**Hand-over after the visit: unmanned amphibious tracked dredging pump vehicle**

The buyer is an integrator. His customer runs a river water intake that silts up, and divers are slow and costly. He wants a vehicle that drives off the bank onto the river bed and pumps the sand ashore. He fits it to the site himself. We would build six a year.

**Pumping**
- 300 m³/h of slurry, density 1.2, at 21 m head; stones to 40 mm.
- Pump power 37 kW at 380 V.
- His discharge line is 6 inch lay-flat hose.

**Site**
- Water 1 to 10 m deep, sharp sand; electrics to IP68.
- Banks to 25 degrees, on silt that bears 25 kPa.
- At least 12 m/min.
- The mouth must work 150 mm below the tracks and travel 150 mm above them.

**His shore station, up to 50 m away, offers**
- 380 V; 48 V for control.
- Oil, 40 L/min at 16 MPa, with return and drain.
- Air at 6 bar.

**Transport**
- 3.4 m long and 2.45 m wide at most.
- 3.2 t at most, for the site crane.

**Rough use**
- Driven into a rock: 20 kN on the mouth. Turning with the mouth in the bed: 8 kN sideways.
- Dragged out with its brakes set: 30 kN.
- Men step on the covers: 1 kN each.

Sand will eat the pump. His fitters must open it and change its wearing parts on the bank, with the pump's drive left in place.

**Cost:** works cost near 80,000 euros. Six a year will not pay for dies or special tools.

**Our side:** we are steel fabricators with a machine shop and a small foundry for steel and grey iron. The foundry does not pour high-chromium iron, and we have few welders, so keep fitting at the bench simple.

The designer's answer:

Positions are from the floor (z) and fore and aft (y, mast end positive), in millimetres.

## What the river asks

- **Pump power:** 1,200 × 9.81 × 0.0833 × 21 = 20.6 kW in the slurry. With 37 kW at the shaft, the pump must reach 56% efficiency.
- **Climbing at 3.2 t (31.4 kN):** 13.3 kN for the 25 degree slope, plus 4.3 kN for 15% rolling drag, makes 17.6 kN.
- **Turning on the spot, friction 0.7:** 0.7 × 31.4 × 1.93 / 4 = 10.6 kN m. Over the 1.71 m gauge, that is 6.2 kN a track.
- **Mouth:** 20 kN aft, 8 kN across.

## Where the pump sits and how the mouth goes down

| Choice | Option | Result |
|---|---|---|
| Pump drive | Oil motor | 37 kW at 16 MPa takes 139 L/min; the station gives 40 |
| | **Submersible electric motor** | Uses the 380 V; oil is left for tracks and lift |
| Pump place | On the lift | The motor alone puts 320 kg ahead of the idlers |
| | On deck, inlet forward | With the motor's end at the frame's tail, under 300 of hose run is left |
| | **On deck, inlet aft** | About 1,730 of hose run; needs priming |
| Mouth | 1.2 m hinged boom | About 4.0 m overall; the limit is 3.4 |
| | **Vertical riser on a mast** | 3.0 m overall |
| Track shoes | 300 wide | 31.4 / 1.16 m² = 27 kPa, too much |
| | 600 wide, inner edges kept | 2,510 over the tracks, too wide |
| | **400 wide** | 20.3 kPa on the level, 2,110 over the tracks; up to 33 kPa at the lower end on the 25 degree bank, too much |
| | 560 wide | 14.5 kPa on the level, up to 24 on the bank; 2,430 over the tracks, which must move outward |

The lift moves 400. An 8 inch hose that bends to about 800 radius needs roughly 1,050 of run for that offset. This settles the pump's direction: the hose passes over the motor to a pipe bend that comes down behind the casing. The price is a high crest, so an air ejector on the casing primes the pump.

## Tracks that pull and stay on

Each sprocket gets 2,700 N m from a 23.5 cc oil motor and a 53.7:1 reducer. At the chain's pitch radius of 228 that is 11.8 kN, or 23.7 kN for both, against 17.6 needed. Each drive takes 13.3 L/min at 63 deg/s, so both use 27 of the 40 L/min and give 15 m/min.

At the 3,700 N m peak the chain pulls 16.2 kN. In reverse the idler feels twice that, 32.4 kN, so its recoil spring is preloaded to 35 kN. It can still yield 60 when stones pack the sprocket.

Excavator track groups, drives and adjusters are bought. At six a year, making them would break the cost aim.

## A mast that meets rocks

The riser is 180 × 6 pipe on four support rollers, which run in two steel channels at levels 320 apart. With 20 kN at the teeth, the lower pair carries 20 × 808 / 320 = 50.5 kN, or 25 kN a roller. The lever stays the same all along the stroke, because the rollers travel with the pipe. The pipe is weakest at its five relief holes, 388 above the teeth's tips: 20 kN × 388 = 7.8 kN m, which over a net 106 cm³ is 73 MPa. Acetal pads take the sideways load.

Two 50 bore cylinders hang inside the mast tubes, out of the stones' way. At 2.5 MPa they push 2 × 1,963 × 2.5 = 9.8 kN. The moving pipework and its slurry are estimated below 250 kg, so most of the force is left to break the nozzle out of the bed. The crosshead floats 8 each way on the rods, which therefore take little side load.

## Sand in the pump

The 390 impeller has a tip speed of 20 m/s at 980 r/min. The head needed is 0.51 of u²/g, reasonable for five backward-curved vanes. Stones meet 40 square openings in the grille, and 258 − 195 − 20.6 = 42 between impeller and casing at the narrowest.

High-chromium iron would last longer, but it means outside castings. To hold the cost, casing and impeller are poured here in 42CrMo4 and hardened where the sand runs. The casing wall is 22. The faces beside the impeller are separate 25 wear plates, and shims restore the 2.5 gap over the vanes.

The shaft runs in a 3312 bearing at the impeller and a 6312 at the coupling. Two mechanical seals enclose an oil chamber, and a spring-loaded compensator keeps its oil 0.5 bar above the surrounding water. Both seals slide into one bore from the impeller's end, with a sleeve between them and one circlip in front. The jaw coupling is rated at 685 N m, against 360 running.

## What the shop makes, and how

| Pieces | Material | Process and what it asks |
|---|---|---|
| Frame, posts, rails | S355 hollow section | Sawn, welded; drain holes, and sleeves where bolts pass through |
| Track beams, brackets, guards | S355 plate | Laser-cut; flat parts |
| Mast uprights, ties, decks | S355 | Laser-cut and folded; no dies |
| Sprockets, wear plate, back liner | Wear steel 450 HB | Laser-cut; fitting bores milled |
| Rollers, collars | C45 | Turned, induction hardened, ground |
| Casing, impeller | 42CrMo4 | Sand cast, milled, hardened |
| Bearing and bell housings | Cast iron | Sand cast, turned |
| Pump shaft | Stainless 420 | Turned, ground |
| Control pod | Aluminium 6061-T6 | Turned, anodised; O-ring lids |

Motor, bearings, seals, valves, cylinders, elbows, flanges and hoses are bought.

## One bundle to the shore

Power, oil, control and air lines pass through a cleat on the rear frame, which takes their pull. Each ends in a plug or quick coupler on one plate, so the integrator connects his station without opening anything. A separate drain hose relieves the travel motors' cases. The pod holds the valve driver, and a heading and tilt sensor for when the vehicle is out of sight.

## Building it and opening the pump

Chassis first, then wheels, drives and tracks; pod and valves; the pump set from above; impeller and casing; mast, cylinders and riser; lifting frame and suction bend; covers, discharge pipe and hose last. The plate in front of the lifting posts is tacked on while their frame stands bolted to the hood posts, so that it fits them.

For service, the hood's sides, the decks, the hose, pipes and two bolted rear posts come off. The vanes reach 137 into the casing from its back face, so drawing it 150 aft frees it for the hoist. Motor, shaft and bearings stay in place.

## Check against the brief

- **300 m³/h at 21 m, on 37 kW:** to be tested; it hangs on the 56%.
- **Stones to 40:** not yet shown; 40 at the grille, 42 round the impeller as drawn. A sand-cast wall can stray by more than those 2, so its tolerance must be set and the passage widened to suit.
- **6 inch hose:** met; the tail is 152.
- **1 m of water:** the motor is covered, since its terminal box tops out at 805; priming over the hose's crest is to be tested.
- **10 m, IP68:** to be tested; the pod is meant for 1.5 bar against 1.0.
- **Mouth:** met; 200 above and 200 below the tracks.
- **25 degree bank:** nose clearance met with the nozzle up, as the rails clear 32 degrees. A straight climb takes 16 × 17.6 / 23.7 = 11.9 MPa at the motors; whether the hoses leave that must be worked out. Turning on the bank would take about 8.8 + 5.6 = 14.4 kN on one track, above the rated 11.8, so it should turn on the level; whether the site allows that is open, and the buyer must be asked. Grip on silt is to be worked out from its shear strength, then tested.
- **Ground pressure:** met on the level, with a mean of 20.3 kPa even at 3.2 t, and 20.3 × (1 + 6 × 30 / 1,930) = 22 at the mast end, as the centre of mass lies 30 ahead of the tracks' middle; missed on a 25 degree bank, where the lower end of the tracks presses harder. The parts' masses put the centre of mass 1,300 kg m / 2,790 kg = 0.47 m up, and full pipes raise it to about 0.5. At 500 up, the shoes of 400 press with 18.4 × (1 + 6 × 500 × 0.466 / 1,930) = 32 kPa; those of 560 would give 13.2 × (1 + 6 × 500 × 0.466 / 1,930) = 23 kPa. Nose down, the 30 ahead makes these 33 and 24, so the new layout must not move the centre of mass forward. The shoes already pass the deck posts by only 15, so each track must move 80 outward, and cross beams, drive guards and decks with it. That layout must still be worked out, with the chain's run over rollers and sprockets.
- **Speed:** met; 15 m/min.
- **Station supplies:** met for travel alone, 27 of 40 L/min. The lift at 60 mm/s takes 14 more, so both at full speed just exceed the supply; at the 12 m/min asked, 21 + 14 = 35 fits. The pressure lost over 50 m of hose must be worked out, then tested. The air for pod and motor must be reduced to 1.5 bar ashore. Should that fail, 6 bar could burst them, so that line has its own relief valve on the connector plate. A 2 mm throttle in the coupler lets in at most 260 L/min at 6 bar, and the valve passes 500 at 2.0 bar. The two air tubes have couplers of different keys at the vehicle, so they cannot be swapped there; keyed halves for the shore station aren't in the model yet and must be added. Pod and motor must still be proved for 2.0 bar.
- **Length, width:** met; 3.00 m and 2.20 m. Shoes of 560 would make it 2.43 m over the tracks, and the decks must stay within 2.45 m.
- **Mass:** estimated at 2.5 to 2.8 t, to be weighed; shoes of 560 would add 104 × 1.24 kg = 0.13 t. On the crane, posts, ribs, bolts and welds must bear 3.2 t with the usual fourfold margin against breaking, 4 × 31.4 = 126 kN. Over the posts' 1,400 mm² that is 90 MPa. The middle rib alone, with 63 kN at each post and 80 of lever, would bend at 5,040 / 16.2 = 311 MPa and be twisted too. So a second plate holds the posts from the front: each of the two bends at 156 MPa, and the pull runs midway between them. Two M12 bolts a side, each loaded at two sections, are sheared at 63,000 / (4 × 84) = 188 MPa. The welds at each post, with throats of 3, see 63,000 / (4 × 81 × 3) = 65 MPa. The cross beam's wall under each hood post yields at about 75 kN, against 63.
- **20 kN and 8 kN at the mouth:** to be tested by proof load. The drives can push with 23.7 kN, and with 32.4 at their peak, so the 20 kN holds only if the tracks slip first. At 3.2 t and friction 0.7 they grip to 22 kN, so the travel pressure must be limited, or the mast worked out for more. The rail's nose is the doubtful place under the side load, estimated at upwards of 100 MPa with the nozzle right down. The posts' welds at the hood rib want a proof lift too.
- **30 kN recovery:** met by the ring, which is rated 4 t, or 39.2 kN; one of 3 t would miss by 2%. The tow bar, its plate and their welds must still be worked out.
- **Men on the covers:** doubtful at the flaps, and at the decks' front outer corners, which reach 370 beyond the edge rails. 1 kN on the rear one's end gives 777 N × 420 / (935 × 3² / 6) = 233 MPa even if the whole width bears, and at a corner far less does. Flaps and corners need ribs or bearers; then the covers are to be tested.
- **Pump opened on the bank:** met for casing, impeller, both wear plates and both seals. Behind a step in the housing, the second seal would come out only with the shaft, and so with the motor off; the bore is therefore at least 80 all the way to that seal's floor, and the seal comes out over the shaft at the impeller's end.
- **Cost:** not costed; parts and welding hours must be priced against the 80,000 euros, and the hours set against our few welders. Bought undercarriage parts, our own castings and flat laser-cut plate serve it.

Still open: the pump must be primed over the hose's crest, and the steel wet end will wear sooner than white iron; its life in sharp sand must be tested, and the buyer asked how often he can change it. The motor's 720 N m peak exceeds the coupling's nominal rating, so its peak rating must be confirmed.

## Not yet ready for release

The model below still lacks the wider tracks that the soft bank needs, the wider passage in the pump, the bearers under the covers and the keyed couplers for the shore station. They hold up its release.

design.py (build123d, millimetres) builds the pieces and their assembly, and ends with product, the parts list, where each made piece names the folder of its shop programs. Its other words: bodies: what moves as one, the first standing still; joins: how the copies of a body hold; joints: a tree, each at 0 in the pose drawn; loops: pins that close a linkage; couples: gears, screws, belts and cables; rolls: how it runs on the floor; cables: drawn only; order: each copy with the way it comes from, and how far; show: about six seconds of the product at work; along: threaded on before the wire is fixed; digs: goes into the ground; yearly: how many are made in a year; spec: the ratings, loads, sizes and flows of such a product; drives: what moves each axis; tools: tool points with their payload. Part 1 of 4:

FILE: design.py
"""Tracked dredging pump robot. x runs to the right, y toward the mast, z up from the floor."""

from functools import cache
from math import atan2, copysign, cos, degrees, hypot, pi, radians, sin, tan

from build123d import *


SIDES = (-1, 1)  # left, right
LOW = (Align.CENTER, Align.CENTER, Align.MIN)
X, Y, Z = Vector(1, 0, 0), Vector(0, 1, 0), Vector(0, 0, 1)
CLEAR = {3: 3.4, 4: 4.5, 6: 6.6, 8: 9, 10: 11, 12: 13.5, 16: 17.5, 20: 22}  # clearance holes for screws
PITCH = {3: 0.5, 4: 0.7, 6: 1, 8: 1.25, 10: 1.5, 12: 1.75, 16: 2, 20: 2.5}  # ISO metric coarse
sheet_hole = 8  # for M6 in the covers, with room for the weldment's scatter
sleeve_ds, sleeve_wall = {12: 20, 16: 24}, 3  # tubes round the bolts that pass through hollow sections
drain_d = 6  # the frame's tubes flood and drain
edge_break = 0.4  # on cut edges that a hand meets

# Tracks: 4 inch chain with triple-grouser shoes
track_x = 855
shoe_w, shoe_l, shoe_t, grouser_h = 400, 98, 6, 14
grouser_pitch, mud_hole_d, mud_hole_x = 41, 14, 160
link_pitch, wrap_links, run_links = 101.6, 7, 19
pin_to_shoe, pin_to_rail = 25, 27  # the rails keep bushes and pin ends off the wheels' flanges
rail_in, rail_w, chain_bush_d = 25, 24, 28
pin_z = grouser_h + shoe_t + pin_to_shoe
pitch_r = link_pitch / 2 / sin(pi / 2 / wrap_links)
wheel_z = pin_z + pitch_r
sprocket_y = -1000
idler_y = sprocket_y + run_links * link_pitch
middle_y = (sprocket_y + idler_y) / 2
track_sag = 35
sprocket_t, sprocket_tip_r, sprocket_teeth = 25, 243, 4 * wrap_links  # double-cut

# Rollers and idlers
tread_d, tread_root_r, roller_flange_d, roller_flange_w, roller_half = 100, 2, 120, 15, 70
roller_pitch, top_roller_z = 320, 440
roller_z = pin_z + pin_to_rail + tread_d / 2
roller_spots = [(middle_y + k * roller_pitch, roller_z) for k in range(-2, 3)] + [(middle_y, top_roller_z)]
axle_d, axle_thread, axle_flats, axle_flat_l, axle_shim_t = 35, 39, 28, 12, 2
grease_way_d, grease_hole_d = 14, 5
saddle_w, saddle_t, saddle_back, saddle_lip, collar_play = 60, 10, 40, 22, 1
bush_d, bush_l, bush_flange_d, bush_flange_t = 42, 28, 52, 4
seal_d, seal_bore, seal_w, bush_depth = 60, 45, 12, 18
collar_nose_d, collar_nose_l, collar_grip = seal_bore - 0.08, seal_w + 3, 20
idler_tread_r = pitch_r * cos(pi / 2 / wrap_links) - pin_to_rail - 0.15
idler_guide_r, idler_guide_half, idler_half = 206, 20, 48
idler_rim_r, idler_rim_draft, idler_hub_r, idler_web = 172, 4, 48, 20

# Track beams
beam_half, inner_t, outer_t, top_t = 126, 12, 8, 6
beam_rear, beam_front, beam_low, beam_top = -715, 880, 60, 375
beam_x = track_x - beam_half - inner_t
slot_y, slot_l, slot_h = 650, 190, 38
yoke_t, yoke_h, yoke_y, yoke_half = 20, 90, 640, 104
guide, guide_l, guide_play = 20, 280, 2
bulkhead_y, bulkhead_t, bulkhead_low, adjuster_holes = 100, 20, 190, 80
recoil, recoil_notch_l, recoil_notch_h = 60, 30, 40  # a chain that rides over a packed sprocket draws the idler back 45
adjuster_l, adjuster_flange_t, adjuster_rod_d, adjuster_head_d, adjuster_head_zs = yoke_y - bulkhead_y, 34, 64, 76, (300, 320)

# Travel drive faces
drive_spigot_d, drive_circle, drive_screws, drive_nose_r, drive_motor_l = 165, 192, 9, 135, 150
hub_d, hub_circle, hub_screws = 204, 232, 12
hub_face = beam_half - sprocket_t / 2
drive_rib_w, drive_rib_t, drive_rib_r, drive_rib_front = 60, 12, 118, -520

# Centre frame
main, main_wall = 90, 5
rail_x, rail_z, rail_rear, rail_front = 220, 155, -1135, 1275
rail_top = rail_z + main / 2
rail_bevel, skid_w, skid_l, skid_t = 50, 84, 130, 6  # the rails' noses clear a bank of 32 degrees
cross_ys = (-725, 5, 645)
cross_z, cross_top = rail_top + main / 2, rail_top + main
rear_beam_h, rear_beam_w, rear_beam_in, rear_beam_out = 80, 40, 215, 620
rear_beam_z = rail_top - rear_beam_h / 2
guard_x, guard_w, guard_h, guard_t, guard_holes = 510, 190, 295, 8, (445, 560)
tow_d, tow_l = 50, 490
tow_y, tow_z = rail_rear - tow_d / 2, rail_top + tow_d / 2
tow_plate_t, tow_plate_w, tow_arm_in, tow_arm_out, tow_arm_l = 25, 70, 160, 255, 170
ring_r, ring_wire = 47, 22
base_w, base_t, earth_spot = 400, 15, (150, 580)
earth_washer_t, lug_t, lug_l = 0.8, 1.5, 36
tray_x, tray_w, tray_t = 435, 290, 8
tray_top = cross_top + tray_t

# Decks and their frame
tube, tube_wall = 50, 4
deck_z, deck_t, deck_bend_r = 660, 3, 6
deck_out, deck_in, deck_rear, deck_front = 1100, 590, -1150, 1040
flap_in, flap_l, flap_angle, front_flap_l = 165, 420, 39, 330
strip_y, strip_x = -950, 330
deck_rail_z = deck_z - deck_t - tube / 2
deck_frame_low = deck_z - deck_t - tube
edge_rail_x, edge_rail_front = 1065, 670
deck_rail_x, deck_rail_front = deck_in + tube / 2, 1020
rear_post_x, rear_post_y = 200, rail_rear + tube / 2
post_foot_w, post_foot_l, post_foot_t, post_foot_ys = 70, 140, 8, (50, 95)
post_bracket_t, post_bracket_xs, rear_outrigger_in = 12, (355, 395), 305  # the pump's casing passes between the outriggers
rear_post_low = rail_top + tow_plate_t + post_foot_t
rivet_nut_d, rivet_nut_l = 9, 14
edge_screw_ys, deck_screw_ys, rear_screw_xs = (-1000, -480, 120, 560), (-880, -300, 330, 950), (325, 740)

# Hood and lifting frame
hood_z, hood_t, hood_half, hood_rear, hood_front = 915, 4, 205, -750, 660
side_t, side_l, side_angle, side_gap = 3, 520, 29, 2
wing_start, wing_front = 135, 1030
side_screws = (70, 190)  # down the slope
frame_w, frame_l, frame_top = 400, 770, 1660
frame_post_x, frame_post_y = (frame_w - tube) / 2, hood_rear + tube / 2
main_post_y, main_post_low = hood_rear + frame_l - tube / 2, 830  # over the centre of mass
hood_post_x, hood_post_top, hood_post_ys, rib_screw_zs = 255, 850, (cross_ys[0] + 20, main_post_y, cross_ys[2] + 20), (770, 820)
rib_t, rib_depth, rib_low, rib_wing = 12, 90, 745, 230
rib_ys = [y - tube / 2 - rib_t / 2 for y in hood_post_ys]
eye_bolt_ys = (-480, 580)

# Pump. Its own z runs aft from the middle of the casing
pump_y, pump_z = -895, 530
volute_r, volute_half, volute_centre = 280, 80, (18, -10)
volute_wall = 22  # it feeds the back boss and the ears as they freeze, and leaves stones of 40 room round the impeller
inlet_face, inlet_boss_r, inlet_step, inlet_step_r, throat_d = 112, 172, 96, 215, 200
back_face, back_boss_r, back_bore, back_circle, back_screws = -103, 235, 400, 434, 12
seat_z, seat_r, seat_h, wear_room = 62, 170, 4, 3
outlet_x, outlet_face, outlet_flange_t, outlet_bore = 120, 357, 24, 148
neck_d, neck_start, neck_flare = 176, 150, 18
lug_y, lug_face, lug_thread = inlet_step_r - 2, inlet_face - 4, 28
primer_y, primer_face, primer_thread, primer_pitch = 245, 92, 20.955, 1.814  # Rp 1/2 to ISO 7-1
wear_t, wear_shim_t, wear_circle, wear_screws, wear_thread = 25, 1, 300, 4, 17
wear_head_d, wear_head_depth = 18, 13
impeller_d, vanes, vane_t, shroud_t, hub_top, impeller_hub_d = 390, 5, 18, 14, -10, 88
vane_line = [(80, 0), (130, -45), (impeller_d / 2 - 10, -80)]  # radius and angle: 24 degrees at the tip, 50 of free passage
back_vanes, back_vane_w, back_vane_h = 2 * vanes, 12, 6
casing_gasket_t, liner_t, liner_circle, liner_screws = 2, 25, 330, 4
liner_d = back_bore - 0.8  # with room for what the casing moves in hardening
plate_d, plate_t, plate_foot_x = 650, 20, 80
plate_z = back_face - casing_gasket_t
back_gap, vane_gap = 2, 2.5  # behind the shroud and over the vanes
shroud_z = back_face + liner_t + back_gap
vane_top = seat_z - wear_shim_t - wear_t - vane_gap
casing_draw = 150  # how far the casing is drawn aft before it is hoisted

# Bearing assembly; its own z runs forward from the back of the impeller
impeller_seat_d, impeller_seat_l = 45, hub_top - shroud_z - 1
seal_seat_d, pump_seal_d, pump_seal_l, seal_zs, chamber_d = 55, 80, 30, (9, 97), 72
clip_t, clip_groove_d, clip_groove_w = 2.5, 83.5, 2.65  # DIN 472 for a bore of 80
seal_sleeve_d, sleeve_ports, sleeve_port_d = pump_seal_d - 0.1, 8, 8
bearing_bore, bearing_d, bearing_w, bearing_zs, shaft_body_d, bearing_shoulder_d = 60, 130, 31, (137, 327), 72, 118
thrust_bearing_w = 54
coupling_seat_d, coupling_z, shaft_end, shaft_thread = 48, 377, 467, 34
coupling_d, coupling_hub_l, coupling_gap, jaws, jaw_angle, jaw_root_r = 120, 90, 30, 4, 24, 36
motor_hub_bore, coupling_boss_r = 55.04, 48  # F7 on the motor's m6 shaft end to IEC 60072: it slides on by hand
set_screw_d, set_screw_l, set_screw_z = 10, 16, 30  # over the motor's key
key_w, key_h, key_l, key_depth, hub_key_depth = 14, 9, 56, 5.5, 3.8
motor_key_w, motor_key_h, motor_key_l, motor_key_depth, motor_hub_depth = 16, 10, 63, 6, 4.3
key_zs = (-33, 422)
housing_nose, housing_spigot_d = back_gap, 150
housing_face = housing_nose + liner_t + casing_gasket_t + plate_t
housing_flange_d, housing_flange_t, housing_circle, housing_screws = 260, 25, 225, 8
housing_d, housing_end, oil_port_z, housing_ring_z = 185, 367, 90, housing_face - plate_t / 2
port_seat_d, port_seat_r, port_thread, bonded_seal_t = 22, housing_d / 2 - 1.5, 14, 1.5
bell_l, bell_d, bell_wall, bell_circle, bell_screws, bell_gasket_t = 238, 194, 20, 156, 6, 1
bell_z = housing_end + bell_gasket_t
motor_z = bell_z + bell_l + bell_gasket_t
motor_spigot_d, motor_circle, motor_flange_d, motor_flange_t = 180, 240, 280, 22
motor_d, motor_l, motor_shaft_d, motor_shaft_l = 390, 760, 55, 110
shaft_y = pump_y - shroud_z
motor_y = shaft_y + motor_z
motor_feet = [(x, y) for x in (-140, 140) for y in (120, 480)]

# Pipework: outside diameter, then flange diameter, bolt circle and thickness to EN 1092-1 PN10
suction_d, suction_flange = 219, (340, 295, 24)
riser_d = 180
discharge_d, discharge_flange = 159, (285, 240, 22)
pipe_wall, flange_bolts, gasket_t, pipe_setback = 6, 8, 3, 16
pipe_play, bead_r, seam_bevel = 2.5, 4, 3  # what slips over raw pipe allows for its 1%
long_r, short_r, discharge_r = 305, 203, 229
bend_y, bend_spool_l = -1355, 152
top_bend_z = 1445
discharge_swing, discharge_angle, discharge_l = 36, 78, 470
hose_bore, hose_d, hose_rib, hose_pitch, hose_cuff = 203, 225, 4, 56, 100  # 8 inch suction hose
hose_leads, hose_belly = (850, 350), (0, 350, 1180)  # its sag is the slack for the top of the lift
clamp_w, clamp_z = 28, 84  # from the tail's weld to the clamp's middle
hose_stretch = 2.2  # a side, over the tail's barbs
tail_base, tail_l, hose_gap = 22, 140, 20
outlet_tail_d, outlet_tail_l = 152, 130  # for 6 inch lay-flat hose
eye_d, eye_hole, eye_t = 38, 22, 6

# Mast and lift
mast_y, mast_x = 1165, 320
lift_down, lift_up = 320, 80  # lower, the crosshead would meet the cylinders; higher, the hose the lifting frame
pad_t, foot_t, foot_in, foot_out, foot_l = 20, 12, 175, 410, 230
foot_holes, mast_drain_d = [(x, y) for x in (222, 385) for y in (-91, 91)], 70
mast_low = rail_top + pad_t + foot_t
mast_tube_d, mast_tube_wall, mast_top, cap_d, cap_t = 152, 5, 1045, 160, 12
hand_hole_w, hand_hole_l, hand_hole_z = 90, 200, 480
channel_w, channel_h, channel_wall = 133, 65, 16
channel_back = mast_x - mast_tube_d / 2
upright_w, upright_leg, upright_t, upright_bend_r, upright_back, upright_top = 100, 90, 5, 10, 385, 1407
flag_w, flag_h, flag_lap, hook_l, hook_w = 70, 80, 30, 50, 14
tie_half, tie_reach, tie_h, tie_t, tie_bend_r, tie_zs = 200, 129, 80, 15, 35, (300, 950)
barrel_d, cylinder_bore, rod_d, cylinder_flange_t, gland_top = 63, 50, 28, 15, 20
cylinder_holes = [(x, y) for x in (-36, 36) for y in (-28, 28)]
piston_z, piston_h, barrel_low = 880, 40, 530
head_z, head_h, boss_w, boss_wall = 1395, 60, 60, 8
rod_washer_d, rod_washer_t, rod_spacer_wall, rod_spacer_l = 72, 6, 3.5, head_h + 0.5
ear_t, arm_t, arm_in, arm_holes = 20, 12, 135, (158, 196)
fit_d, fit_bolt_l, fit_thread_l = 17, 65, 27  # DIN 609 M16: its k6 shank sits in holes reamed H7
collar_wall, collar_slit, collar_low, collar_top = 12, 3, 1290, 1445  # the slit, in degrees
collar_d = suction_d + 2 * collar_wall
ear_out, ear_h = 220, head_h
riser_joint_z, nozzle_z, grille_t, nozzle_d, nozzle_l = 1206, 120, 10, 324, 203
teeth, tooth_h, tooth_l, tooth_t = 4, 50, 90, 20
relief_holes, relief_d, relief_z = 5, 25, 90  # above the riser's foot
grille_z = nozzle_z + tooth_h
nozzle_joint_z = grille_z + grille_t + nozzle_l + pipe_setback
carriage_x, carriage_t, carriage_w, carriage_low, carriage_top = 155, 25, 90, 558, 978
carriage_yoke_t, mast_roller_zs = 10, (608, 928)
mast_roller_d, mast_roller_w, sleeve_d, sleeve_l, sleeve_pilot = 100, 32, 45, 40, 8
sleeve_bore, sleeve_floor, side_pad_d, side_play = 26, 10, 64, 1

# Control pod, valve bank and compensator
pod_x, pod_z, pod_rear, pod_d, pod_bore, pod_l = -450, 590, -736, 270, 230, 210  # all its lid's screws come out past the frame plate
lid_t, lid_spigot, pod_circle, pod_screws, stand_t = 16, 16, 250, 8, 8
pod_front = pod_rear + pod_l
gland_spots = [(-36, 80), (36, 80), (-36, -80), (36, -80), (0, 84)]
board_w, board_h, board_t, standoff_l = 150, 100, 1.6, 40
board_holes = [(x, y) for x in (-70, 70) for y in (-45, 45)]
valve_plug_x, sensor_plug_x = -36, 36
converter_holes, converter_h = [(-55, 0), (55, 0)], 22
attitude_x, attitude_holes, attitude_h = 92, [(0, -22), (0, 22)], 18
valve_y, valve_holes = -300, [(x, y) for x in (-70, 70) for y in (-115, 115)]
drum_x, drum_z, drum_d, drum_l = 90, 828, 270, 150
drum_holes = [(x, y) for x in (-45, 45) for y in (-45, 45)]

# Tether cleat and connector plate
cleat_x, cleat_y, cleat_h, cleat_l, cleat_bore, cleat_holes = 330, rail_rear + tow_plate_w / 2, 52, 50, 70, [(-58, 0), (58, 0)]
panel_x, panel_y, panel_w, panel_h, panel_t = 425, -745, 220, 155, 10
CONNECTORS = {"power": (36, 2, 56, 130), "oil": (22, 1.5, 38, 110), "drain": (18, 1.5, 32, 90), "small": (16, 1.5, 26, 75), "relief": (16, 1.5, 26, 45)}  # thread, pitch, diameter, length
power_spot, oil_spots, control_spot, air_spots, drain_spot = (-65, 50), [(5, 42), (65, 42)], (-75, 122), [(-25, 122), (25, 122)], (75, 122)
relief_spot = (35, 83)
connector_stub = 30
OIL_BEND = {"supply": 95, "travel": 70}  # bend radii of the 1/2 and 3/8 inch hoses to SAE 100R19
oil_hose_pitch = 26  # side by side


def polar(r, angle, centre=(0, 0)):
    return centre[0] + r * cos(radians(angle)), centre[1] + r * sin(radians(angle))


def circle_of(d, count, start=None):
    """A bolt circle; it straddles the axes unless a start angle is given."""
    start = 180 / count if start is None else start
    return [polar(d / 2, start + 360 * k / count) for k in range(count)]


def facing(origin, z_dir, x_dir=None):
    """The place of a piece whose z points along z_dir."""
    z_dir = Vector(z_dir)
    return Plane(origin, x_dir=x_dir or (Y if abs(z_dir.X) > 0.9 else X), z_dir=z_dir).location


def outline(points):
    """A polygon where its corners say, facing +z whichever way they run."""
    turn = sum(a[0] * b[1] - a[1] * b[0] for a, b in zip(points, [*points[1:], points[0]]))
    with BuildSketch(mode=Mode.PRIVATE) as shape:
        Polygon(*(points if turn > 0 else points[::-1]), align=None)
    return shape.sketch


def about_z(points):
    """The half section of a round piece, from (radius, z) corners."""
    return Plane.XZ * outline(points)


def both_ends(half):
    """A profile and its mirror image about z = 0."""
    return [(r, -z) for r, z in half[::-1]] + half


def strip_profile(corners, t, bend_r):
    """The section of folded sheet. Its outer face follows the corners, which turn left."""
    points = [Vector(p) for p in corners]
    normals = [(b - a).normalized().rotate(Axis.Z, 90) for a, b in zip(points, points[1:])]
    mitres = [normals[0], *((m + n) / (1 + m.dot(n)) for m, n in zip(normals, normals[1:])), normals[-1]]
    inner = [p + m * t for p, m in zip(points, mitres)]
    with BuildSketch(mode=Mode.PRIVATE) as section:
        add(outline([(p.X, p.Y) for p in points + inner[::-1]]))
        for bends, r in ((points[1:-1], bend_r + t), (inner[1:-1], bend_r)):
            fillet([v for v in section.vertices() if any((Vector(v) - p).length < 0.01 for p in bends)], r)
    return section.sketch


def cut_edges(piece):
    """Outline and windows on both faces of a plate that lies flat, or on both ends of a length along z; bolt holes lie under their heads."""
    faces = piece.faces().filter_by(Plane.XY)
    wires = [face.outer_wire() for face in faces] + [wire for face in faces for wire in face.inner_wires() if len(wire.edges()) > 1]
    return [edge for wire in wires for edge in wire.edges()]


def slanted_end(cut, w):
    """The planes that cut a tube of width w along z at a slant, and break the cut's two sides and its point."""
    across = Z.cross(cut.z_dir).normalized()
    reaches = [(across * e, w / 2 - edge_break) for e in SIDES] + [(cut.z_dir.cross(across) * copysign(1, cut.z_dir.Z), w / 2 / abs(cut.z_dir.Z) - 2 * edge_break)]
    return [cut, *(Plane(cut.origin + way * reach, z_dir=cut.z_dir + way) for way, reach in reaches)]


def box_section(w, h, wall):
    with BuildSketch(mode=Mode.PRIVATE) as section:
        RectangleRounded(w, h, 1.5 * wall)
        RectangleRounded(w - 2 * wall, h - 2 * wall, 0.5 * wall, mode=Mode.SUBTRACT)
    return section.sketch


def box_tube(length, w=tube, h=tube, wall=tube_wall, through=(), nuts=(), drains=(), down=-Y, open_ends=False):
    """Hollow section along z. Bolt holes run along y; rivet nuts sit in the +y wall, drains in the wall that looks down. Ends that stay open have their edges broken."""
    with BuildPart(mode=Mode.PRIVATE) as piece:
        extrude(box_section(w, h, wall), length)
        if open_ends:
            chamfer(cut_edges(piece), edge_break)
        for z, d in through:
            with Locations(facing((0, h / 2, z), Y)):
                Hole(d / 2, h)
        for way, d, spots in ((Y, rivet_nut_d, nuts), (down, drain_d, drains)):
            for z in spots:
                with Locations(facing(way * h / 2 + Z * z, way)):
                    Hole(d / 2, wall + 1)
    return piece.part


def round_tube(d, wall, length):
    with BuildPart(mode=Mode.PRIVATE) as piece:
        with BuildSketch():
            Circle(d / 2)
            Circle(d / 2 - wall, mode=Mode.SUBTRACT)
        extrude(amount=length)
    return piece.part


# ---------------------------------------------------------------- Track beams


def beam_side():
    """What both side plates share: the deep web, the top roller's bracket, the roller bolts and a notch for the idler's bolt."""
    with BuildSketch(mode=Mode.PRIVATE) as side:
        add(outline([(beam_rear, beam_low), (beam_front, beam_low), (beam_front, beam_top), (middle_y + 70, beam_top), (middle_y + 35, top_roller_z + 42),
                     (middle_y - 35, top_roller_z + 42), (middle_y - 70, beam_top), (beam_rear, beam_top)]))
        with Locations(*roller_spots):
            Circle(CLEAR[16] / 2, mode=Mode.SUBTRACT)
        with Locations((beam_front, wheel_z)):
            RectangleRounded(2 * recoil_notch_l, recoil_notch_h, 10, mode=Mode.SUBTRACT)
    return side.sketch


def make_outer_plate():
    with BuildPart() as plate:
        with BuildSketch():
            add(beam_side())
            with Locations((slot_y, wheel_z)):
                RectangleRounded(slot_l, slot_h, 5, mode=Mode.SUBTRACT)
        extrude(amount=outer_t)
        chamfer(cut_edges(plate), edge_break)
    return plate.part


def make_inner_plate():
    with BuildPart() as plate:
        with BuildSketch():
            add(beam_side())
            centre, top = (sprocket_y, wheel_z), wheel_z + drive_nose_r
            add(outline([(beam_rear, beam_low), (beam_rear, beam_top), (drive_rib_front + 70, beam_top), (drive_rib_front + 10, top), (sprocket_y, top), centre, polar(drive_nose_r, 256, centre)]))
            with Locations(centre):
                Circle(drive_nose_r)
                Circle(drive_spigot_d / 2 + 0.2, mode=Mode.SUBTRACT)
                with Locations(*circle_of(drive_circle, drive_screws, 90)):
                    Circle(CLEAR[12] / 2, mode=Mode.SUBTRACT)
        extrude(amount=inner_t)
        chamfer(cut_edges(plate), edge_break)
    return plate.part


def make_drive_rib():
    """Two of them stiffen the inner plate's nose against the track's pull."""
    rear = sprocket_y - 50
    with BuildPart() as rib:
        extrude(outline([(0, rear), (20, rear), (drive_rib_w, sprocket_y), (drive_rib_w, beam_rear + 40), (15, drive_rib_front), (0, drive_rib_front)]), drive_rib_t)
        chamfer(cut_edges(rib), edge_break)
    return rib.part


def make_beam_top():
    with BuildPart() as plate:
        with BuildSketch():
            with Locations((0, (beam_rear + beam_front) / 2)):
                Rectangle(2 * beam_half, beam_front - beam_rear)
            with Locations((0, beam_front)):  # the idler rises through this notch
                RectangleRounded(2 * idler_half + 30, 320 + 2 * recoil, 20, mode=Mode.SUBTRACT)
        extrude(amount=top_t)
    return plate.part


def make_beam_end():
    with BuildPart() as plate:
        with BuildSketch():
            with Locations((0, (beam_low + beam_top - top_t) / 2)):
                Rectangle(2 * beam_half, beam_top - top_t - beam_low)
            with Locations((0, beam_low)):  # room for the last roller
                RectangleRounded(2 * roller_half + 20, 250, 15, mode=Mode.SUBTRACT)
        extrude(amount=top_t)
    return plate.part


def make_bulkhead():
    with BuildPart() as plate:
        with BuildSketch():
            with Locations((0, (bulkhead_low + beam_top - top_t) / 2)):
                Rectangle(2 * beam_half, beam_top - top_t - bulkhead_low)
            with Locations((0, wheel_z)), GridLocations(adjuster_holes, 0, 2, 1):
                Circle(CLEAR[12] / 2, mode=Mode.SUBTRACT)
        extrude(amount=bulkhead_t)
    return plate.part


def make_yoke_guide():
    with BuildPart() as bar:
        Box(guide, guide, guide_l, align=LOW)
    return bar.part


def make_yoke_arm():
    with BuildPart() as arm:
        with BuildSketch():
            with Locations(((yoke_y - idler_y) / 2, 0)):
                Rectangle(idler_y - yoke_y, yoke_h)
            Circle(yoke_h / 2)
            Circle(CLEAR[16] / 2, mode=Mode.SUBTRACT)
        extrude(amount=yoke_t)
    return arm.part


def make_yoke_bridge():
    with BuildPart() as bridge:
        with BuildSketch():
            Rectangle(2 * yoke_half, yoke_h)
        extrude(amount=yoke_t)
        with Locations((0, 0, yoke_t)), GridLocations(adjuster_holes, 0, 2, 1):
            Hole(CLEAR[12] / 2)
    return bridge.part


def make_track_adjuster():
    """Bought: the fixed part, a tapped flange with the preloaded recoil spring on its guide."""
    coils = [(r, adjuster_flange_t + 2 + 37 * k + dz) for k in range(9) for r, dz in ((49, 0), (75, 5), (75, 21), (49, 26))]
    rod, head, (low, high) = adjuster_rod_d / 2 + 0.05, adjuster_head_d / 2 + 0.05, adjuster_head_zs
    with BuildPart() as unit:
        revolve(about_z([(0, 0), (76, 0), (76, adjuster_flange_t), (49, adjuster_flange_t), *coils, (49, 368), (76, 368), (76, 384),
                         (rod, 384), (rod, high), (head, high), (head, low - recoil), (0, low - recoil)]), Axis.Z)
        with Locations(facing((0, 0, 0), -Z)), GridLocations(adjuster_holes, 0, 2, 1):
            Hole(6, 31)
    return unit.part


def make_adjuster_rod():
    """Bought: the moving part, a grease cylinder that is pumped up to tension the chain."""
    rod, head, (low, high), neck = adjuster_rod_d / 2, adjuster_head_d / 2, adjuster_head_zs, adjuster_l - adjuster_flange_t
    with BuildPart() as unit:
        revolve(about_z([(0, low), (head, low), (head, high), (rod, high), (rod, neck), (0, neck)]), Axis.Z)
        with Locations((0, 0, neck)):
            Box(120, 70, adjuster_flange_t, align=LOW)
        with Locations((0, 0, adjuster_l)), GridLocations(adjuster_holes, 0, 2, 1):
            Hole(6, 31)
        with Locations((0, 0, neck - 21)):  # grease nipples
            Cylinder(6, 110, rotation=(0, 90, 0))
    return unit.part


def make_axle_saddle():
    """An axle's end bears on the root of its slot, and the flats keep it from turning."""
    half = axle_flats / 2 + 0.3
    with BuildPart() as plate:
        with BuildSketch():
            with Locations((0, (saddle_back - saddle_lip) / 2)):
                RectangleRounded(saddle_w, saddle_back + saddle_lip, 4)
            with BuildSketch(mode=Mode.SUBTRACT):
                Circle(axle_d / 2)
                Rectangle(2 * half, 2 * axle_d, mode=Mode.INTERSECT)
                add(outline([(half, 0), (half, 6 - saddle_lip), (half + 3, -saddle_lip), (-half - 3, -saddle_lip), (-half, 6 - saddle_lip), (-half, 0)]))
        extrude(amount=saddle_t)
    return plate.part


# ---------------------------------------------------------------- Running gear


def wheel_bore(half):
    """Bush seats, thrust faces and seal seats of a roller or an idler, from the middle outward."""
    thrust, seal = half - bush_depth, half - seal_w
    return [(bush_d / 2, thrust - 0.5), (bush_d / 2 + 0.5, thrust), (bush_flange_d / 2 + 1, thrust), (bush_flange_d / 2 + 1, seal),
            (seal_d / 2, seal), (seal_d / 2, half - 1), (seal_d / 2 + 1, half)]


def make_track_roller():
    r, flange_r, inner = tread_d / 2, roller_flange_d / 2, roller_half - roller_flange_w
    with BuildPart() as roller:
        outside = both_ends([(r, inner), (flange_r, inner), (flange_r, roller_half - 2), (flange_r - 2, roller_half)])
        revolve(about_z(outside + both_ends(wheel_bore(roller_half))[::-1]), Axis.Z)
        fillet(roller.edges().filter_by(GeomType.CIRCLE).filter_by(lambda edge: abs(edge.radius - r) < 0.01), tread_root_r)
    return roller.part


def idler_outside(stock=0):
    """Half of the idler's outside, from the guide flange to the hub; stock is the machining allowance."""
    top, tread = idler_half + stock, idler_tread_r + stock
    return [(idler_guide_r - 1, idler_guide_half - 3), (idler_guide_r - 4, idler_guide_half), (tread + stock / 3, idler_guide_half), (tread, top),
            (idler_rim_r + idler_rim_draft, top), (idler_rim_r, idler_web / 2 + 10), (idler_rim_r - 10, idler_web / 2), (idler_hub_r + 12, idler_web / 2),
            (idler_hub_r + 2, idler_web / 2 + 10), (idler_hub_r, top)]


idler_holes = circle_of(230, 6, 0)  # they drain the dish and hold it down on the mill


def make_idler():
    half = idler_outside()
    outside = [(r, -z) for r, z in half[::-1]] + [(idler_guide_r, 0)] + half
    with BuildPart() as idler:
        revolve(about_z(outside + both_ends(wheel_bore(idler_half))[::-1]), Axis.Z)
        levels = idler.edges().filter_by(GeomType.CIRCLE).filter_by(lambda edge: edge.radius > bush_d).group_by(Axis.Z)
        chamfer(levels[0] + levels[-1], edge_break)  # hub and rim
        with Locations(*idler_holes):
            Hole(CLEAR[8] / 2)
    return idler.part


def make_wheel_bush():
    """Pressed in 0.08 tight, which closes its bore to 0.08 of play. Grease comes in between the two bushes and drives dirt out past the seals."""
    bore, seat = axle_d / 2 + 0.08, bush_d / 2 + 0.04
    with BuildPart() as bush:
        revolve(about_z([(bore + 0.5, -bush_l), (seat - 0.5, -bush_l), (seat, -bush_l + 1.5), (seat, 0), (bush_flange_d / 2, 0), (bush_flange_d / 2, bush_flange_t),
                         (bore + 0.5, bush_flange_t), (bore, bush_flange_t - 0.5), (bore, -bush_l + 0.5)]), Axis.Z)
    return bush.part


def make_wheel_seal():
    """Bought: cassette seal, drawn free; the collar's nose presses its lips back by 1 mm."""
    return round_tube(seal_d, (seal_d - seal_bore) / 2 + 1, seal_w)


collar_l = beam_half - saddle_t - collar_play - roller_half + bush_depth - bush_flange_t - 0.3


def make_axle_collar():
    """Its hardened nose carries the seal and takes the wheel's thrust. Its tail is pressed on the axle 0.06 tight, which closes the wheel as one unit."""
    bore, grip, nose, step = axle_d / 2 + 0.1, axle_d / 2 - 0.03, collar_nose_d / 2, collar_l - collar_grip
    with BuildPart() as collar:
        revolve(about_z([(bore + 0.5, 0), (nose - 0.6, 0), (nose, 1.5), (nose, collar_nose_l), (seal_d / 2, collar_nose_l), (seal_d / 2, collar_l - 1), (seal_d / 2 - 1, collar_l),
                         (grip + 0.5, collar_l), (grip, collar_l - 0.5), (grip, step), (bore, step - 2), (bore, 0.5)]), Axis.Z)
    return collar.part


def axle(gap):
    """Shorter than the gap by a shim, which is chosen to suit the weldment. The grease way opens at its +z end."""
    half = (gap - axle_shim_t) / 2
    with BuildPart(mode=Mode.PRIVATE) as piece:
        Cylinder(axle_d / 2, 2 * half)
        chamfer(piece.edges().filter_by(GeomType.CIRCLE), 1)
        with Locations(facing(Z * half, Z), facing(-Z * half, -Z)):
            Hole(8, axle_thread)
            with GridLocations(axle_flats + axle_d, 0, 2, 1):
                Box(axle_d, axle_d, 2 * axle_flat_l, mode=Mode.SUBTRACT)
        with Locations((0, 0, half)):
            Hole(grease_way_d / 2, half + grease_hole_d)
        with Locations(facing(-X * axle_d / 2, -X)):
            Hole(grease_hole_d / 2, axle_d / 2)
    return piece.part


def make_roller_axle():
    return axle(2 * beam_half)


def make_idler_axle():
    return axle(2 * yoke_half)


def make_sprocket():
    seat_r = chain_bush_d / 2 + 0.6
    seat = (pitch_r + 0.4, 0)
    with BuildSketch() as gap:
        with Locations(seat):
            Circle(seat_r)
        flank = polar(seat_r, 115, seat)
        tip = polar(30, 25, flank)
        add(outline([flank, tip, (tip[0], -tip[1]), (flank[0], -flank[1])]))
    with BuildPart() as sprocket:
        with BuildSketch():
            Circle(sprocket_tip_r)
            with PolarLocations(0, sprocket_teeth):
                add(gap.sketch, mode=Mode.SUBTRACT)
            Circle(hub_d / 2, mode=Mode.SUBTRACT)
            with Locations(*circle_of(hub_circle, hub_screws)):
                Circle(CLEAR[12] / 2, mode=Mode.SUBTRACT)
        extrude(amount=sprocket_t)
    return sprocket.part


def chain_pins():
    """(y, z) of each pin: forward along the floor, round the idler, back over the top roller, round the sprocket."""
    step, span = 180 / wrap_links, run_links // 2
    top, crest = wheel_z + pitch_r, top_roller_z + tread_d / 2 + pin_to_rail + 0.1
    hang = [top + (crest - top) * k / span - track_sag * sin(pi * k / span) ** 2 for k in range(span + 1)]
    return ([(sprocket_y + k * link_pitch, pin_z) for k in range(run_links)]
            + [polar(pitch_r, -90 + k * step, (idler_y, wheel_z)) for k in range(wrap_links)]
            + [(idler_y - k * link_pitch, z) for k, z in enumerate((hang + hang[::-1])[:-1])]
            + [polar(pitch_r, 90 + k * step, (sprocket_y, wheel_z)) for k in range(wrap_links)])


def make_track():
    """Bought: a track group of links, pins, bushes and bolted shoes, closed by its master pin."""
    pins = chain_pins()
    links = [Pos((a[0] + b[0]) / 2, (a[1] + b[1]) / 2) * Rot(0, 0, degrees(atan2(b[1] - a[1], b[0] - a[0]))) for a, b in zip(pins, pins[1:] + pins[:1])]
    sole, half = -pin_to_shoe - shoe_t, link_pitch / 2
    grousers = [(at + dx, sole - dz) for at in (-grouser_pitch, 0, grouser_pitch) for dx, dz in ((-6, 0), (-3.5, grouser_h), (3.5, grouser_h), (6, 0))]
    shoe = outline([(-shoe_l / 2, -pin_to_shoe), (-shoe_l / 2, sole), *grousers, (shoe_l / 2, sole), (shoe_l / 2, -pin_to_shoe)])
    link = outline([(-half - 17, -12), (-36, -pin_to_shoe - 1), (36, -pin_to_shoe - 1), (half + 17, -12), (half + 17, 10), (half - 6, pin_to_rail), (6 - half, pin_to_rail), (-half - 17, 10)])
    with BuildPart() as track:
        with BuildSketch(Plane.XY.offset(rail_in), Plane.XY.offset(-rail_in - rail_w)):
            with Locations(*links):
                add(link)
        extrude(amount=rail_w)
        with BuildSketch(Plane.XY.offset(-shoe_w / 2)):
            with Locations(*links):
                add(shoe)
        extrude(amount=shoe_w)
        with Locations(*pins):
            Cylinder(chain_bush_d / 2, 2 * (rail_in + rail_w) + 8)
        with Locations(*[at * facing((e * grouser_pitch / 2, sole, z), -Y) for at in links for e in SIDES for z in (-37, 37)]):  # shoe bolts
            Cylinder(9, 8, align=LOW)
        with Locations(*[at * facing((grouser_pitch / 2, sole, e * mud_hole_x), -Y) for at in links for e in SIDES]):
            Hole(mud_hole_d / 2, shoe_t + 1)
    return track.part


def make_travel_motor():
    """Bought: the fixed part of the travel drive, with brake, valve and the spindle for the hub's bearings."""
    spigot = drive_spigot_d / 2
    with BuildPart() as case:
        revolve(about_z([(0, -drive_motor_l), (62, -drive_motor_l), (62, -112), (76, -108), (76, -16), (spigot, -13), (spigot, 0), (110, 0), (110, 22), (68, 22), (68, 120),
                         (12.55, 120), (12.55, -10), (48, -10), (48, -100), (0, -100)]), Axis.Z)
        with Locations(*[facing((x, y, 0), -Z) for x, y in circle_of(drive_circle, drive_screws, 90)]):
            Hole(6, 22)
    return case.part


def make_travel_rotor():
    """Bought: cylinder block, shaft and first sun wheel of the travel drive."""
    with BuildPart() as rotor:
        revolve(about_z([(0, -99.9), (46, -99.9), (46, -10.1), (12.5, -10.1), (12.5, 150), (17, 150), (17, 190), (0, 190)]), Axis.Z)
    return rotor.part


def make_travel_hub():
    """Bought: the turning shell of the travel drive, with its ring gear and two planetary stages."""
    pilot = hub_d / 2 - 0.04
    with BuildPart() as hub:
        revolve(about_z([(68.05, 22.2), (98, 22.2), (98, hub_face - 20), (130, hub_face - 20), (130, hub_face), (pilot, hub_face), (pilot, hub_face + 30), (98, hub_face + 32), (98, 205), (88, 215),
                         (0, 215), (0, 190.5), (17.5, 190.5), (17.5, 120.2), (68.05, 120.2)]), Axis.Z)
        with Locations((0, 0, hub_face)), Locations(*circle_of(hub_circle, hub_screws)):
            Hole(6, 20)
    return hub.part


# ---------------------------------------------------------------- Centre frame and deck frame


def sleeve_hole(bolt):
    return sleeve_ds[bolt] + 0.25


def make_guard_sleeve():
    return round_tube(sleeve_ds[12], sleeve_wall, rear_beam_w)


def make_post_sleeve():
    return round_tube(sleeve_ds[12], sleeve_wall, tube)


def make_beam_sleeve():
    return round_tube(sleeve_ds[16], sleeve_wall, main)


rail_l = rail_front - rail_rear - main / 2 * tan(radians(rail_bevel))
rail_nose = Pos(0, 0, rail_l) * Rot(rail_bevel, 0, 0)


def make_frame_rail():
    with BuildPart() as rail:
        add(box_tube(rail_l + main, main, main, main_wall, drains=[60], open_ends=True))
        for plane in slanted_end(Plane(rail_nose), main):
            split(bisect_by=plane, keep=Keep.BOTTOM)
    return rail.part


def make_skid_plate():
    with BuildPart() as plate:
        with BuildSketch():
            RectangleRounded(skid_w, skid_l, 5)
        extrude(amount=skid_t)
    return plate.part


def make_cross_beam():
    return box_tube(2 * beam_x, main, main, main_wall, drains=[60, 2 * beam_x - 60])


def make_pump_beam():
    """The rear cross beam, to which the pump's frame plate is bolted."""
    return box_tube(2 * beam_x, main, main, main_wall, through=[(beam_x + s * plate_foot_x, sleeve_hole(16)) for s in SIDES], drains=[60, 2 * beam_x - 60], down=X)


def make_rear_beam():
    return box_tube(rear_beam_out - rear_beam_in, rear_beam_h, rear_beam_w, through=[(x - rear_beam_in, sleeve_hole(12)) for x in guard_holes], open_ends=True)


def make_tow_bar():
    with BuildPart() as bar:
        Cylinder(tow_d / 2, tow_l, align=LOW)
        chamfer(cut_edges(bar), edge_break)
    return bar.part


def make_tow_plate():
    """Backs the tow bar along its length and leads its pull into both rails. The rear posts and the tether's cleat are screwed to it."""
    edge, tip, wing = rail_rear + tow_plate_w, rail_rear + tow_arm_l, cleat_x + 75
    arm = [(tow_arm_out, tip), (tow_arm_in, tip), (tow_arm_in, edge + 15), (tow_arm_in - 15, edge)]
    with BuildPart() as plate:
        with BuildSketch():
            add(outline([(-tow_arm_out, rail_rear), (wing, rail_rear), (wing, edge), (tow_arm_out, edge), *arm, *((-x, y) for x, y in arm[::-1])]))
            with Locations((0, rail_rear)):  # room for the ring
                Circle(ring_wire + 6, mode=Mode.SUBTRACT)
            with Locations(*[(s * rear_post_x, rear_post_y + y) for s in SIDES for y in post_foot_ys]):
                Circle(6, mode=Mode.SUBTRACT)
            with Locations((cleat_x, cleat_y)), Locations(*cleat_holes):
                Circle(5, mode=Mode.SUBTRACT)
        extrude(amount=tow_plate_t)
        chamfer(cut_edges(plate), edge_break)
    return plate.part


def make_tow_ring():
    with BuildPart() as ring:
        Torus(ring_r, ring_wire / 2)
    return ring.part


def make_drive_guard():
    """Shields the travel motor's hoses from behind."""
    with BuildPart() as plate:
        with BuildSketch():
            with Locations((guard_x, guard_h / 2 - 35)):
                RectangleRounded(guard_w, guard_h, 6)
            with Locations((guard_x, 140)), GridLocations(0, 32, 1, 6):
                SlotOverall(guard_w - 40, 8, mode=Mode.SUBTRACT)
            with Locations(*[(x, 0) for x in guard_holes]):
                Circle(CLEAR[12] / 2, mode=Mode.SUBTRACT)
        extrude(amount=guard_t)
    return plate.part


def make_rear_post():
    """Bolted at foot and head: with both posts off, the pump is opened where it stands."""
    return box_tube(deck_z - deck_t - rear_post_low, drains=[40])


def make_post_foot():
    with BuildPart() as plate:
        with BuildSketch():
            with Locations((0, (post_foot_l - tube) / 2)):
                RectangleRounded(post_foot_w, post_foot_l, 6)
            with Locations(*[(0, y) for y in post_foot_ys]):
                Circle(CLEAR[12] / 2, mode=Mode.SUBTRACT)
        extrude(amount=post_foot_t)
    return plate.part


def make_post_bracket():
    inner, outer = rear_post_x - 12, post_bracket_xs[-1] + 20
    with BuildPart() as plate:
        with BuildSketch():
            with Locations(((inner + outer) / 2, 0)):
                RectangleRounded(outer - inner, tube - 10, 4)
            with Locations(*[(x, 0) for x in post_bracket_xs]):
                Circle(6, mode=Mode.SUBTRACT)
        extrude(amount=post_bracket_t)
    return plate.part


def make_deck_post():
    return box_tube(deck_frame_low - cross_top, drains=[40])


def make_hood_post():
    return box_tube(hood_post_top - cross_top, through=[(z - cross_top, sleeve_hole(12)) for z in rib_screw_zs], drains=[20])


outrigger_in, outrigger_out = deck_rail_x + tube / 2, edge_rail_x - tube / 2
deck_rail_rear = rail_rear + tube


def make_rear_outrigger():
    with BuildPart() as rail:
        add(box_tube(outrigger_out - rear_outrigger_in, nuts=[x - rear_outrigger_in for x in rear_screw_xs]))
        with Locations(*[facing((tube / 2, 0, x - rear_outrigger_in), X) for x in post_bracket_xs]):
            Hole(sleeve_hole(12) / 2, tube)
    return rail.part


def make_outrigger():
    return box_tube(outrigger_out - outrigger_in, drains=[(outrigger_out - outrigger_in) / 2])


def make_edge_rail():
    return box_tube(edge_rail_front - rail_rear, nuts=[y - rail_rear for y in edge_screw_ys], open_ends=True)


def make_deck_rail():
    return box_tube(deck_rail_front - deck_rail_rear, nuts=[y - deck_rail_rear for y in deck_screw_ys], open_ends=True)


def make_motor_base():
    with BuildPart() as plate:
        with BuildSketch():
            with Locations((0, (cross_ys[1] + cross_ys[2]) / 2)):
                RectangleRounded(base_w, cross_ys[2] - cross_ys[1] + main - 30, 10)
                RectangleRounded(180, 420, 30, mode=Mode.SUBTRACT)
            with Locations(*motor_feet):  # slots, so that the frame plate alone places the pump fore and aft
                SlotCenterToCenter(8, CLEAR[16], rotation=90, mode=Mode.SUBTRACT)
            with Locations(earth_spot):
                Circle(4, mode=Mode.SUBTRACT)
        extrude(amount=base_t)
    return plate.part


def make_tray():
    """The right one carries the valve bank, the left one the pod's stand."""
    with BuildPart() as plate:
        with BuildSketch():
            with Locations((0, (cross_ys[0] + cross_ys[1]) / 2)):
                RectangleRounded(tray_w - 20, cross_ys[1] - cross_ys[0] + main - 30, 10)
            with Locations((0, valve_y)):
                RectangleRounded(90, 260, 20, mode=Mode.SUBTRACT)
                with Locations(*valve_holes):
                    Circle(4, mode=Mode.SUBTRACT)
        extrude(amount=tray_t)
    return plate.part


def make_connector_plate():
    """The tether is plugged in here, through the opening behind the hood."""
    with BuildPart() as plate:
        with BuildSketch():
            RectangleRounded(panel_w, panel_h, 4, align=(Align.CENTER, Align.MIN))
            for kind, spots in (("power", [power_spot]), ("oil", oil_spots), ("drain", [drain_spot]), ("small", [control_spot, *air_spots]), ("relief", [relief_spot])):
                with Locations(*spots):
                    Circle(CONNECTORS[kind][0] / 2, mode=Mode.SUBTRACT)
        extrude(amount=panel_t)
    return plate.part


def make_pod_stand():
    with BuildPart() as plate:
        with BuildSketch():
            Circle(pod_d / 2)
            add(outline([(-pod_d / 2, 0), (-110, tray_top - pod_z), (110, tray_top - pod_z), (pod_d / 2, 0)]))
            Circle(104, mode=Mode.SUBTRACT)
            with Locations(*circle_of(pod_circle, pod_screws)):
                Circle(CLEAR[8] / 2, mode=Mode.SUBTRACT)
        extrude(amount=stand_t)
    return plate.part


def make_drum_stand():
    with BuildPart() as plate:
        with BuildSketch():
            with Locations((0, 70)):
                RectangleRounded(140, drum_z + 70 - rail_top - 15, 10, align=(Align.CENTER, Align.MAX))
            with Locations(*drum_holes):
                Circle(CLEAR[10] / 2, mode=Mode.SUBTRACT)
        extrude(amount=12)
        chamfer(cut_edges(plate), edge_break)
    return plate.part


# ---------------------------------------------------------------- Covers and lifting frame

deck_holes = [(edge_rail_x, y) for y in edge_screw_ys] + [(deck_rail_x, y) for y in deck_screw_ys] + [(x, rear_post_y) for x in rear_screw_xs]
deck_cutout = [(flap_in, deck_rail_rear), (strip_x, strip_y), (deck_in, strip_y)]


def make_right_deck():
    """One sheet: the rear flap, the deck over the track and the front flap."""
    rear, front = (deck_rear, deck_z), (deck_front, deck_z)
    section = strip_profile([polar(front_flap_l, -flap_angle, front), front, rear, polar(flap_l, 180 + flap_angle, rear)], deck_t, deck_bend_r)
    with BuildPart() as deck:
        extrude(Plane.YZ.offset(flap_in) * section, deck_out - flap_in, dir=X)
        beyond = deck_front + front_flap_l
        extrude(outline([*deck_cutout, (deck_in, beyond), (0, beyond), (0, deck_rail_rear)]), 2 * deck_z, mode=Mode.SUBTRACT)
        bend_lines = deck.faces().filter_by(GeomType.PLANE, reverse=True).edges().filter_by(Axis.X)
        chamfer([edge for edge in deck.edges() if edge not in bend_lines and edge.length > deck_t + edge_break], edge_break)
        with Locations(*[(x, y, deck_z) for x, y in deck_holes]):
            Hole(sheet_hole / 2, deck_t)
    return deck.part


def make_left_deck():
    with BuildPart() as deck:
        add(make_right_deck())
        mirror(about=Plane.YZ, mode=Mode.REPLACE)
    return deck.part


def make_hood_top():
    with BuildPart() as plate:
        with BuildSketch():
            with Locations((0, (hood_rear + hood_front) / 2)):
                Rectangle(2 * hood_half, hood_front - hood_rear)
            with Locations(*[(0, y) for y in eye_bolt_ys]):
                Circle(CLEAR[10] / 2, mode=Mode.SUBTRACT)
            with Locations(*[(s * (frame_post_x + tube / 2), main_post_y) for s in SIDES]):  # the main posts pass through
                RectangleRounded(2 * tube, tube + 1, tube_wall, mode=Mode.SUBTRACT)
        extrude(amount=hood_t)
        chamfer(cut_edges(plate), edge_break)
    return plate.part


def make_hood_side():
    """Its x runs down the slope. Turned over, it serves on the other side."""
    with BuildPart() as plate:
        with BuildSketch():
            add(outline([(0, hood_rear), (side_l, hood_rear), (side_l, wing_front), (wing_start, wing_front), (wing_start, hood_front), (0, hood_front)]))
            with Locations(*[(s, y) for s in side_screws for y in rib_ys]):
                Circle(sheet_hole / 2, mode=Mode.SUBTRACT)
        extrude(amount=side_t)
        chamfer(cut_edges(plate), edge_break)
    return plate.part


def on_slope(s, under=0):
    """(x, z) of a point s down the right hood side and under its outer face."""
    return polar(under, -90 - side_angle, polar(s, -side_angle, (hood_half + side_gap, hood_z)))

def make_hood_rib():
    top = hood_z - hood_t
    shoulder = (hood_t - side_t * cos(radians(side_angle))) / sin(radians(side_angle))
    half = [on_slope(shoulder, side_t), on_slope(rib_wing, side_t), on_slope(rib_wing, side_t + 35), (hood_post_x + 35, rib_low), (hood_post_x - 35, rib_low), (160, top - rib_depth)]
    with BuildPart() as rib:
        extrude(outline(half + [(-x, z) for x, z in half[::-1]]), rib_t)
        with Locations(*[(s * hood_post_x, z, rib_t) for s in SIDES for z in rib_screw_zs]):
            Hole(6)
        for s in SIDES:
            for along in side_screws:
                x, z = on_slope(along, side_t)
                with Locations(facing((s * x, z, rib_t / 2), (s * sin(radians(side_angle)), cos(radians(side_angle)), 0), Z)):
                    Hole(3, 12)
    return rib.part


def make_rib_plate():
    """Holds the main posts from the front, as the middle rib does from behind, so that the crane's pull twists neither."""
    top = hood_z - hood_t
    half = [(hood_half - 10, top), (hood_post_x + 35, top - 60), (hood_post_x + 35, rib_low), (hood_post_x - 35, rib_low), (160, top - rib_depth)]
    with BuildPart() as plate:
        extrude(outline(half + [(-x, z) for x, z in half[::-1]]), rib_t)
        with Locations(*[(s * hood_post_x, z, rib_t) for s in SIDES for z in rib_screw_zs]):
            Hole(CLEAR[12] / 2)
    return plate.part


def make_frame_post():
    return box_tube(frame_top - tube - hood_z, drains=[20])


def make_frame_main_post():
    """The crane's slings go round the frame's corners over these two, which are welded to the middle rib."""
    return box_tube(frame_top - tube - main_post_low)


def mitred(length):
    with BuildPart(mode=Mode.PRIVATE) as rail:
        extrude(box_section(tube, tube, tube_wall), length / 2, both=True)
        for s in SIDES:
            for plane in slanted_end(Plane((0, 0, s * (length - tube) / 2), z_dir=(-1, 0, s)), tube):
                split(bisect_by=plane, keep=Keep.BOTTOM)
    return rail.part


def make_frame_side_rail():
    return mitred(frame_l)


def make_frame_end_rail():
    return mitred(frame_w)


def make_eye_bolt():
    """Bought: DIN 580 M10, for lifting the hood alone."""
    with BuildPart() as bolt:
        Cylinder(12.5, 8, align=LOW)
        Cylinder(5, 17, align=LOW, rotation=(180, 0, 0))
        with Locations((0, 0, 23)):
            Torus(17.5, 5, rotation=(90, 0, 0))
    return bolt.part


# ---------------------------------------------------------------- Pump


def volute(wall=0):
    """The casing's body, or with a wall its passage: a round-rimmed drum off the shaft's centre, and the outlet neck."""
    half, r = volute_half - wall, volute_r - wall
    neck = neck_d / 2 - wall
    with BuildPart(mode=Mode.PRIVATE) as body:
        with BuildSketch(Plane((*volute_centre, 0), x_dir=X, z_dir=-Y)):
            with BuildLine():
                Polyline((r - half, half), (0, half), (0, -half), (r - half, -half))
                ThreePointArc((r - half, -half), (r, 0), (r - half, half))
            make_face()
        revolve(axis=Axis((*volute_centre, 0), Z))
        top = outlet_face - (0 if wall else outlet_flange_t / 2)
        with Locations(facing((outlet_x, neck_start, 0), Y, -Z if wall else X)):
            Cone(neck - neck_flare, neck, top - neck_start, align=LOW)
    return body.part


wear_spots = circle_of(wear_circle, wear_screws, 0)
ear_angles, ear_half = (20, 110, 200, 290), 10
casing_ears = [polar(volute_r + 12, angle, volute_centre) for angle in ear_angles]
ear_holes = [polar(volute_r + 22, angle + side, volute_centre) for angle in ear_angles for side in (-3, 0, 3)]


def casing_outside(stock=0):
    """The casing before its passages; stock is the machining allowance on its three faces."""
    flange_r = discharge_flange[0] / 2
    back, lean = outlet_face - outlet_flange_t, 3  # the flange thickens toward the parting, for draft
    with BuildPart(mode=Mode.PRIVATE) as body:
        add(volute())
        revolve(about_z([(0, back_face - stock), (back_boss_r, back_face - stock), (back_boss_r + 3, -20), (inlet_step_r + 6, 20), (inlet_step_r + 3, inlet_step - 6), (inlet_step_r - 3, inlet_step),
                         (inlet_boss_r + 5, inlet_step), (inlet_boss_r + 1, inlet_step + 4), (inlet_boss_r, inlet_face + stock), (0, inlet_face + stock)]), Axis.Z)
        with BuildSketch(Plane.XY.offset(40)):  # lifting lug
            with Locations((0, lug_y)):
                RectangleRounded(76, 58, 12)
        extrude(amount=lug_face - 40, taper=4)
        with Locations((outlet_x, primer_y, primer_face - 30)):  # boss for the priming ejector
            Cone(26, 23, 30, align=LOW)
        with BuildSketch():  # ears that hold it down on the mill
            with Locations(*casing_ears):
                Circle(30)
        extrude(amount=ear_half, both=True, taper=3)
        with BuildPart() as flange:
            with Locations(facing((outlet_x, back - lean, 0), Y)):
                Cylinder(flange_r, 2 * outlet_flange_t, align=LOW)
            face = [(outlet_face + stock, -flange_r - 1), (outlet_face + 2 * stock, 0), (outlet_face + stock, flange_r + 1)]
            extrude(Plane.YZ.offset(outlet_x) * outline([*face, (back, flange_r + 1), (back - lean, 0), (back, -flange_r - 1)]), flange_r + 1, both=True, mode=Mode.INTERSECT)
    return body.part


def casing_passages(stock=0):
    with BuildPart(mode=Mode.PRIVATE) as room:
        add(volute(volute_wall))
        with Locations(facing((outlet_x, outlet_face, 0), -Y)):  # the mouth opens out to the DN150 pipe's bore
            Cone(outlet_bore / 2, outlet_bore / 2 - neck_flare, 3 * outlet_flange_t, align=LOW)
        Cone(impeller_d / 2 + 4 * wear_room, impeller_d / 2 + wear_room, seat_z + seat_h, align=LOW)  # recess for the wear plate
        with Locations((0, 0, seat_z - stock)):  # its seat stands proud of the recess's floor
            Cone(seat_r - stock / 3, seat_r + 4, 12 + stock, align=LOW, mode=Mode.SUBTRACT)
        Cylinder(throat_d / 2, inlet_face, align=LOW)
        with Locations((0, 0, back_face)):
            Cylinder(back_bore / 2 - stock, -back_face, align=LOW)
    return room.part
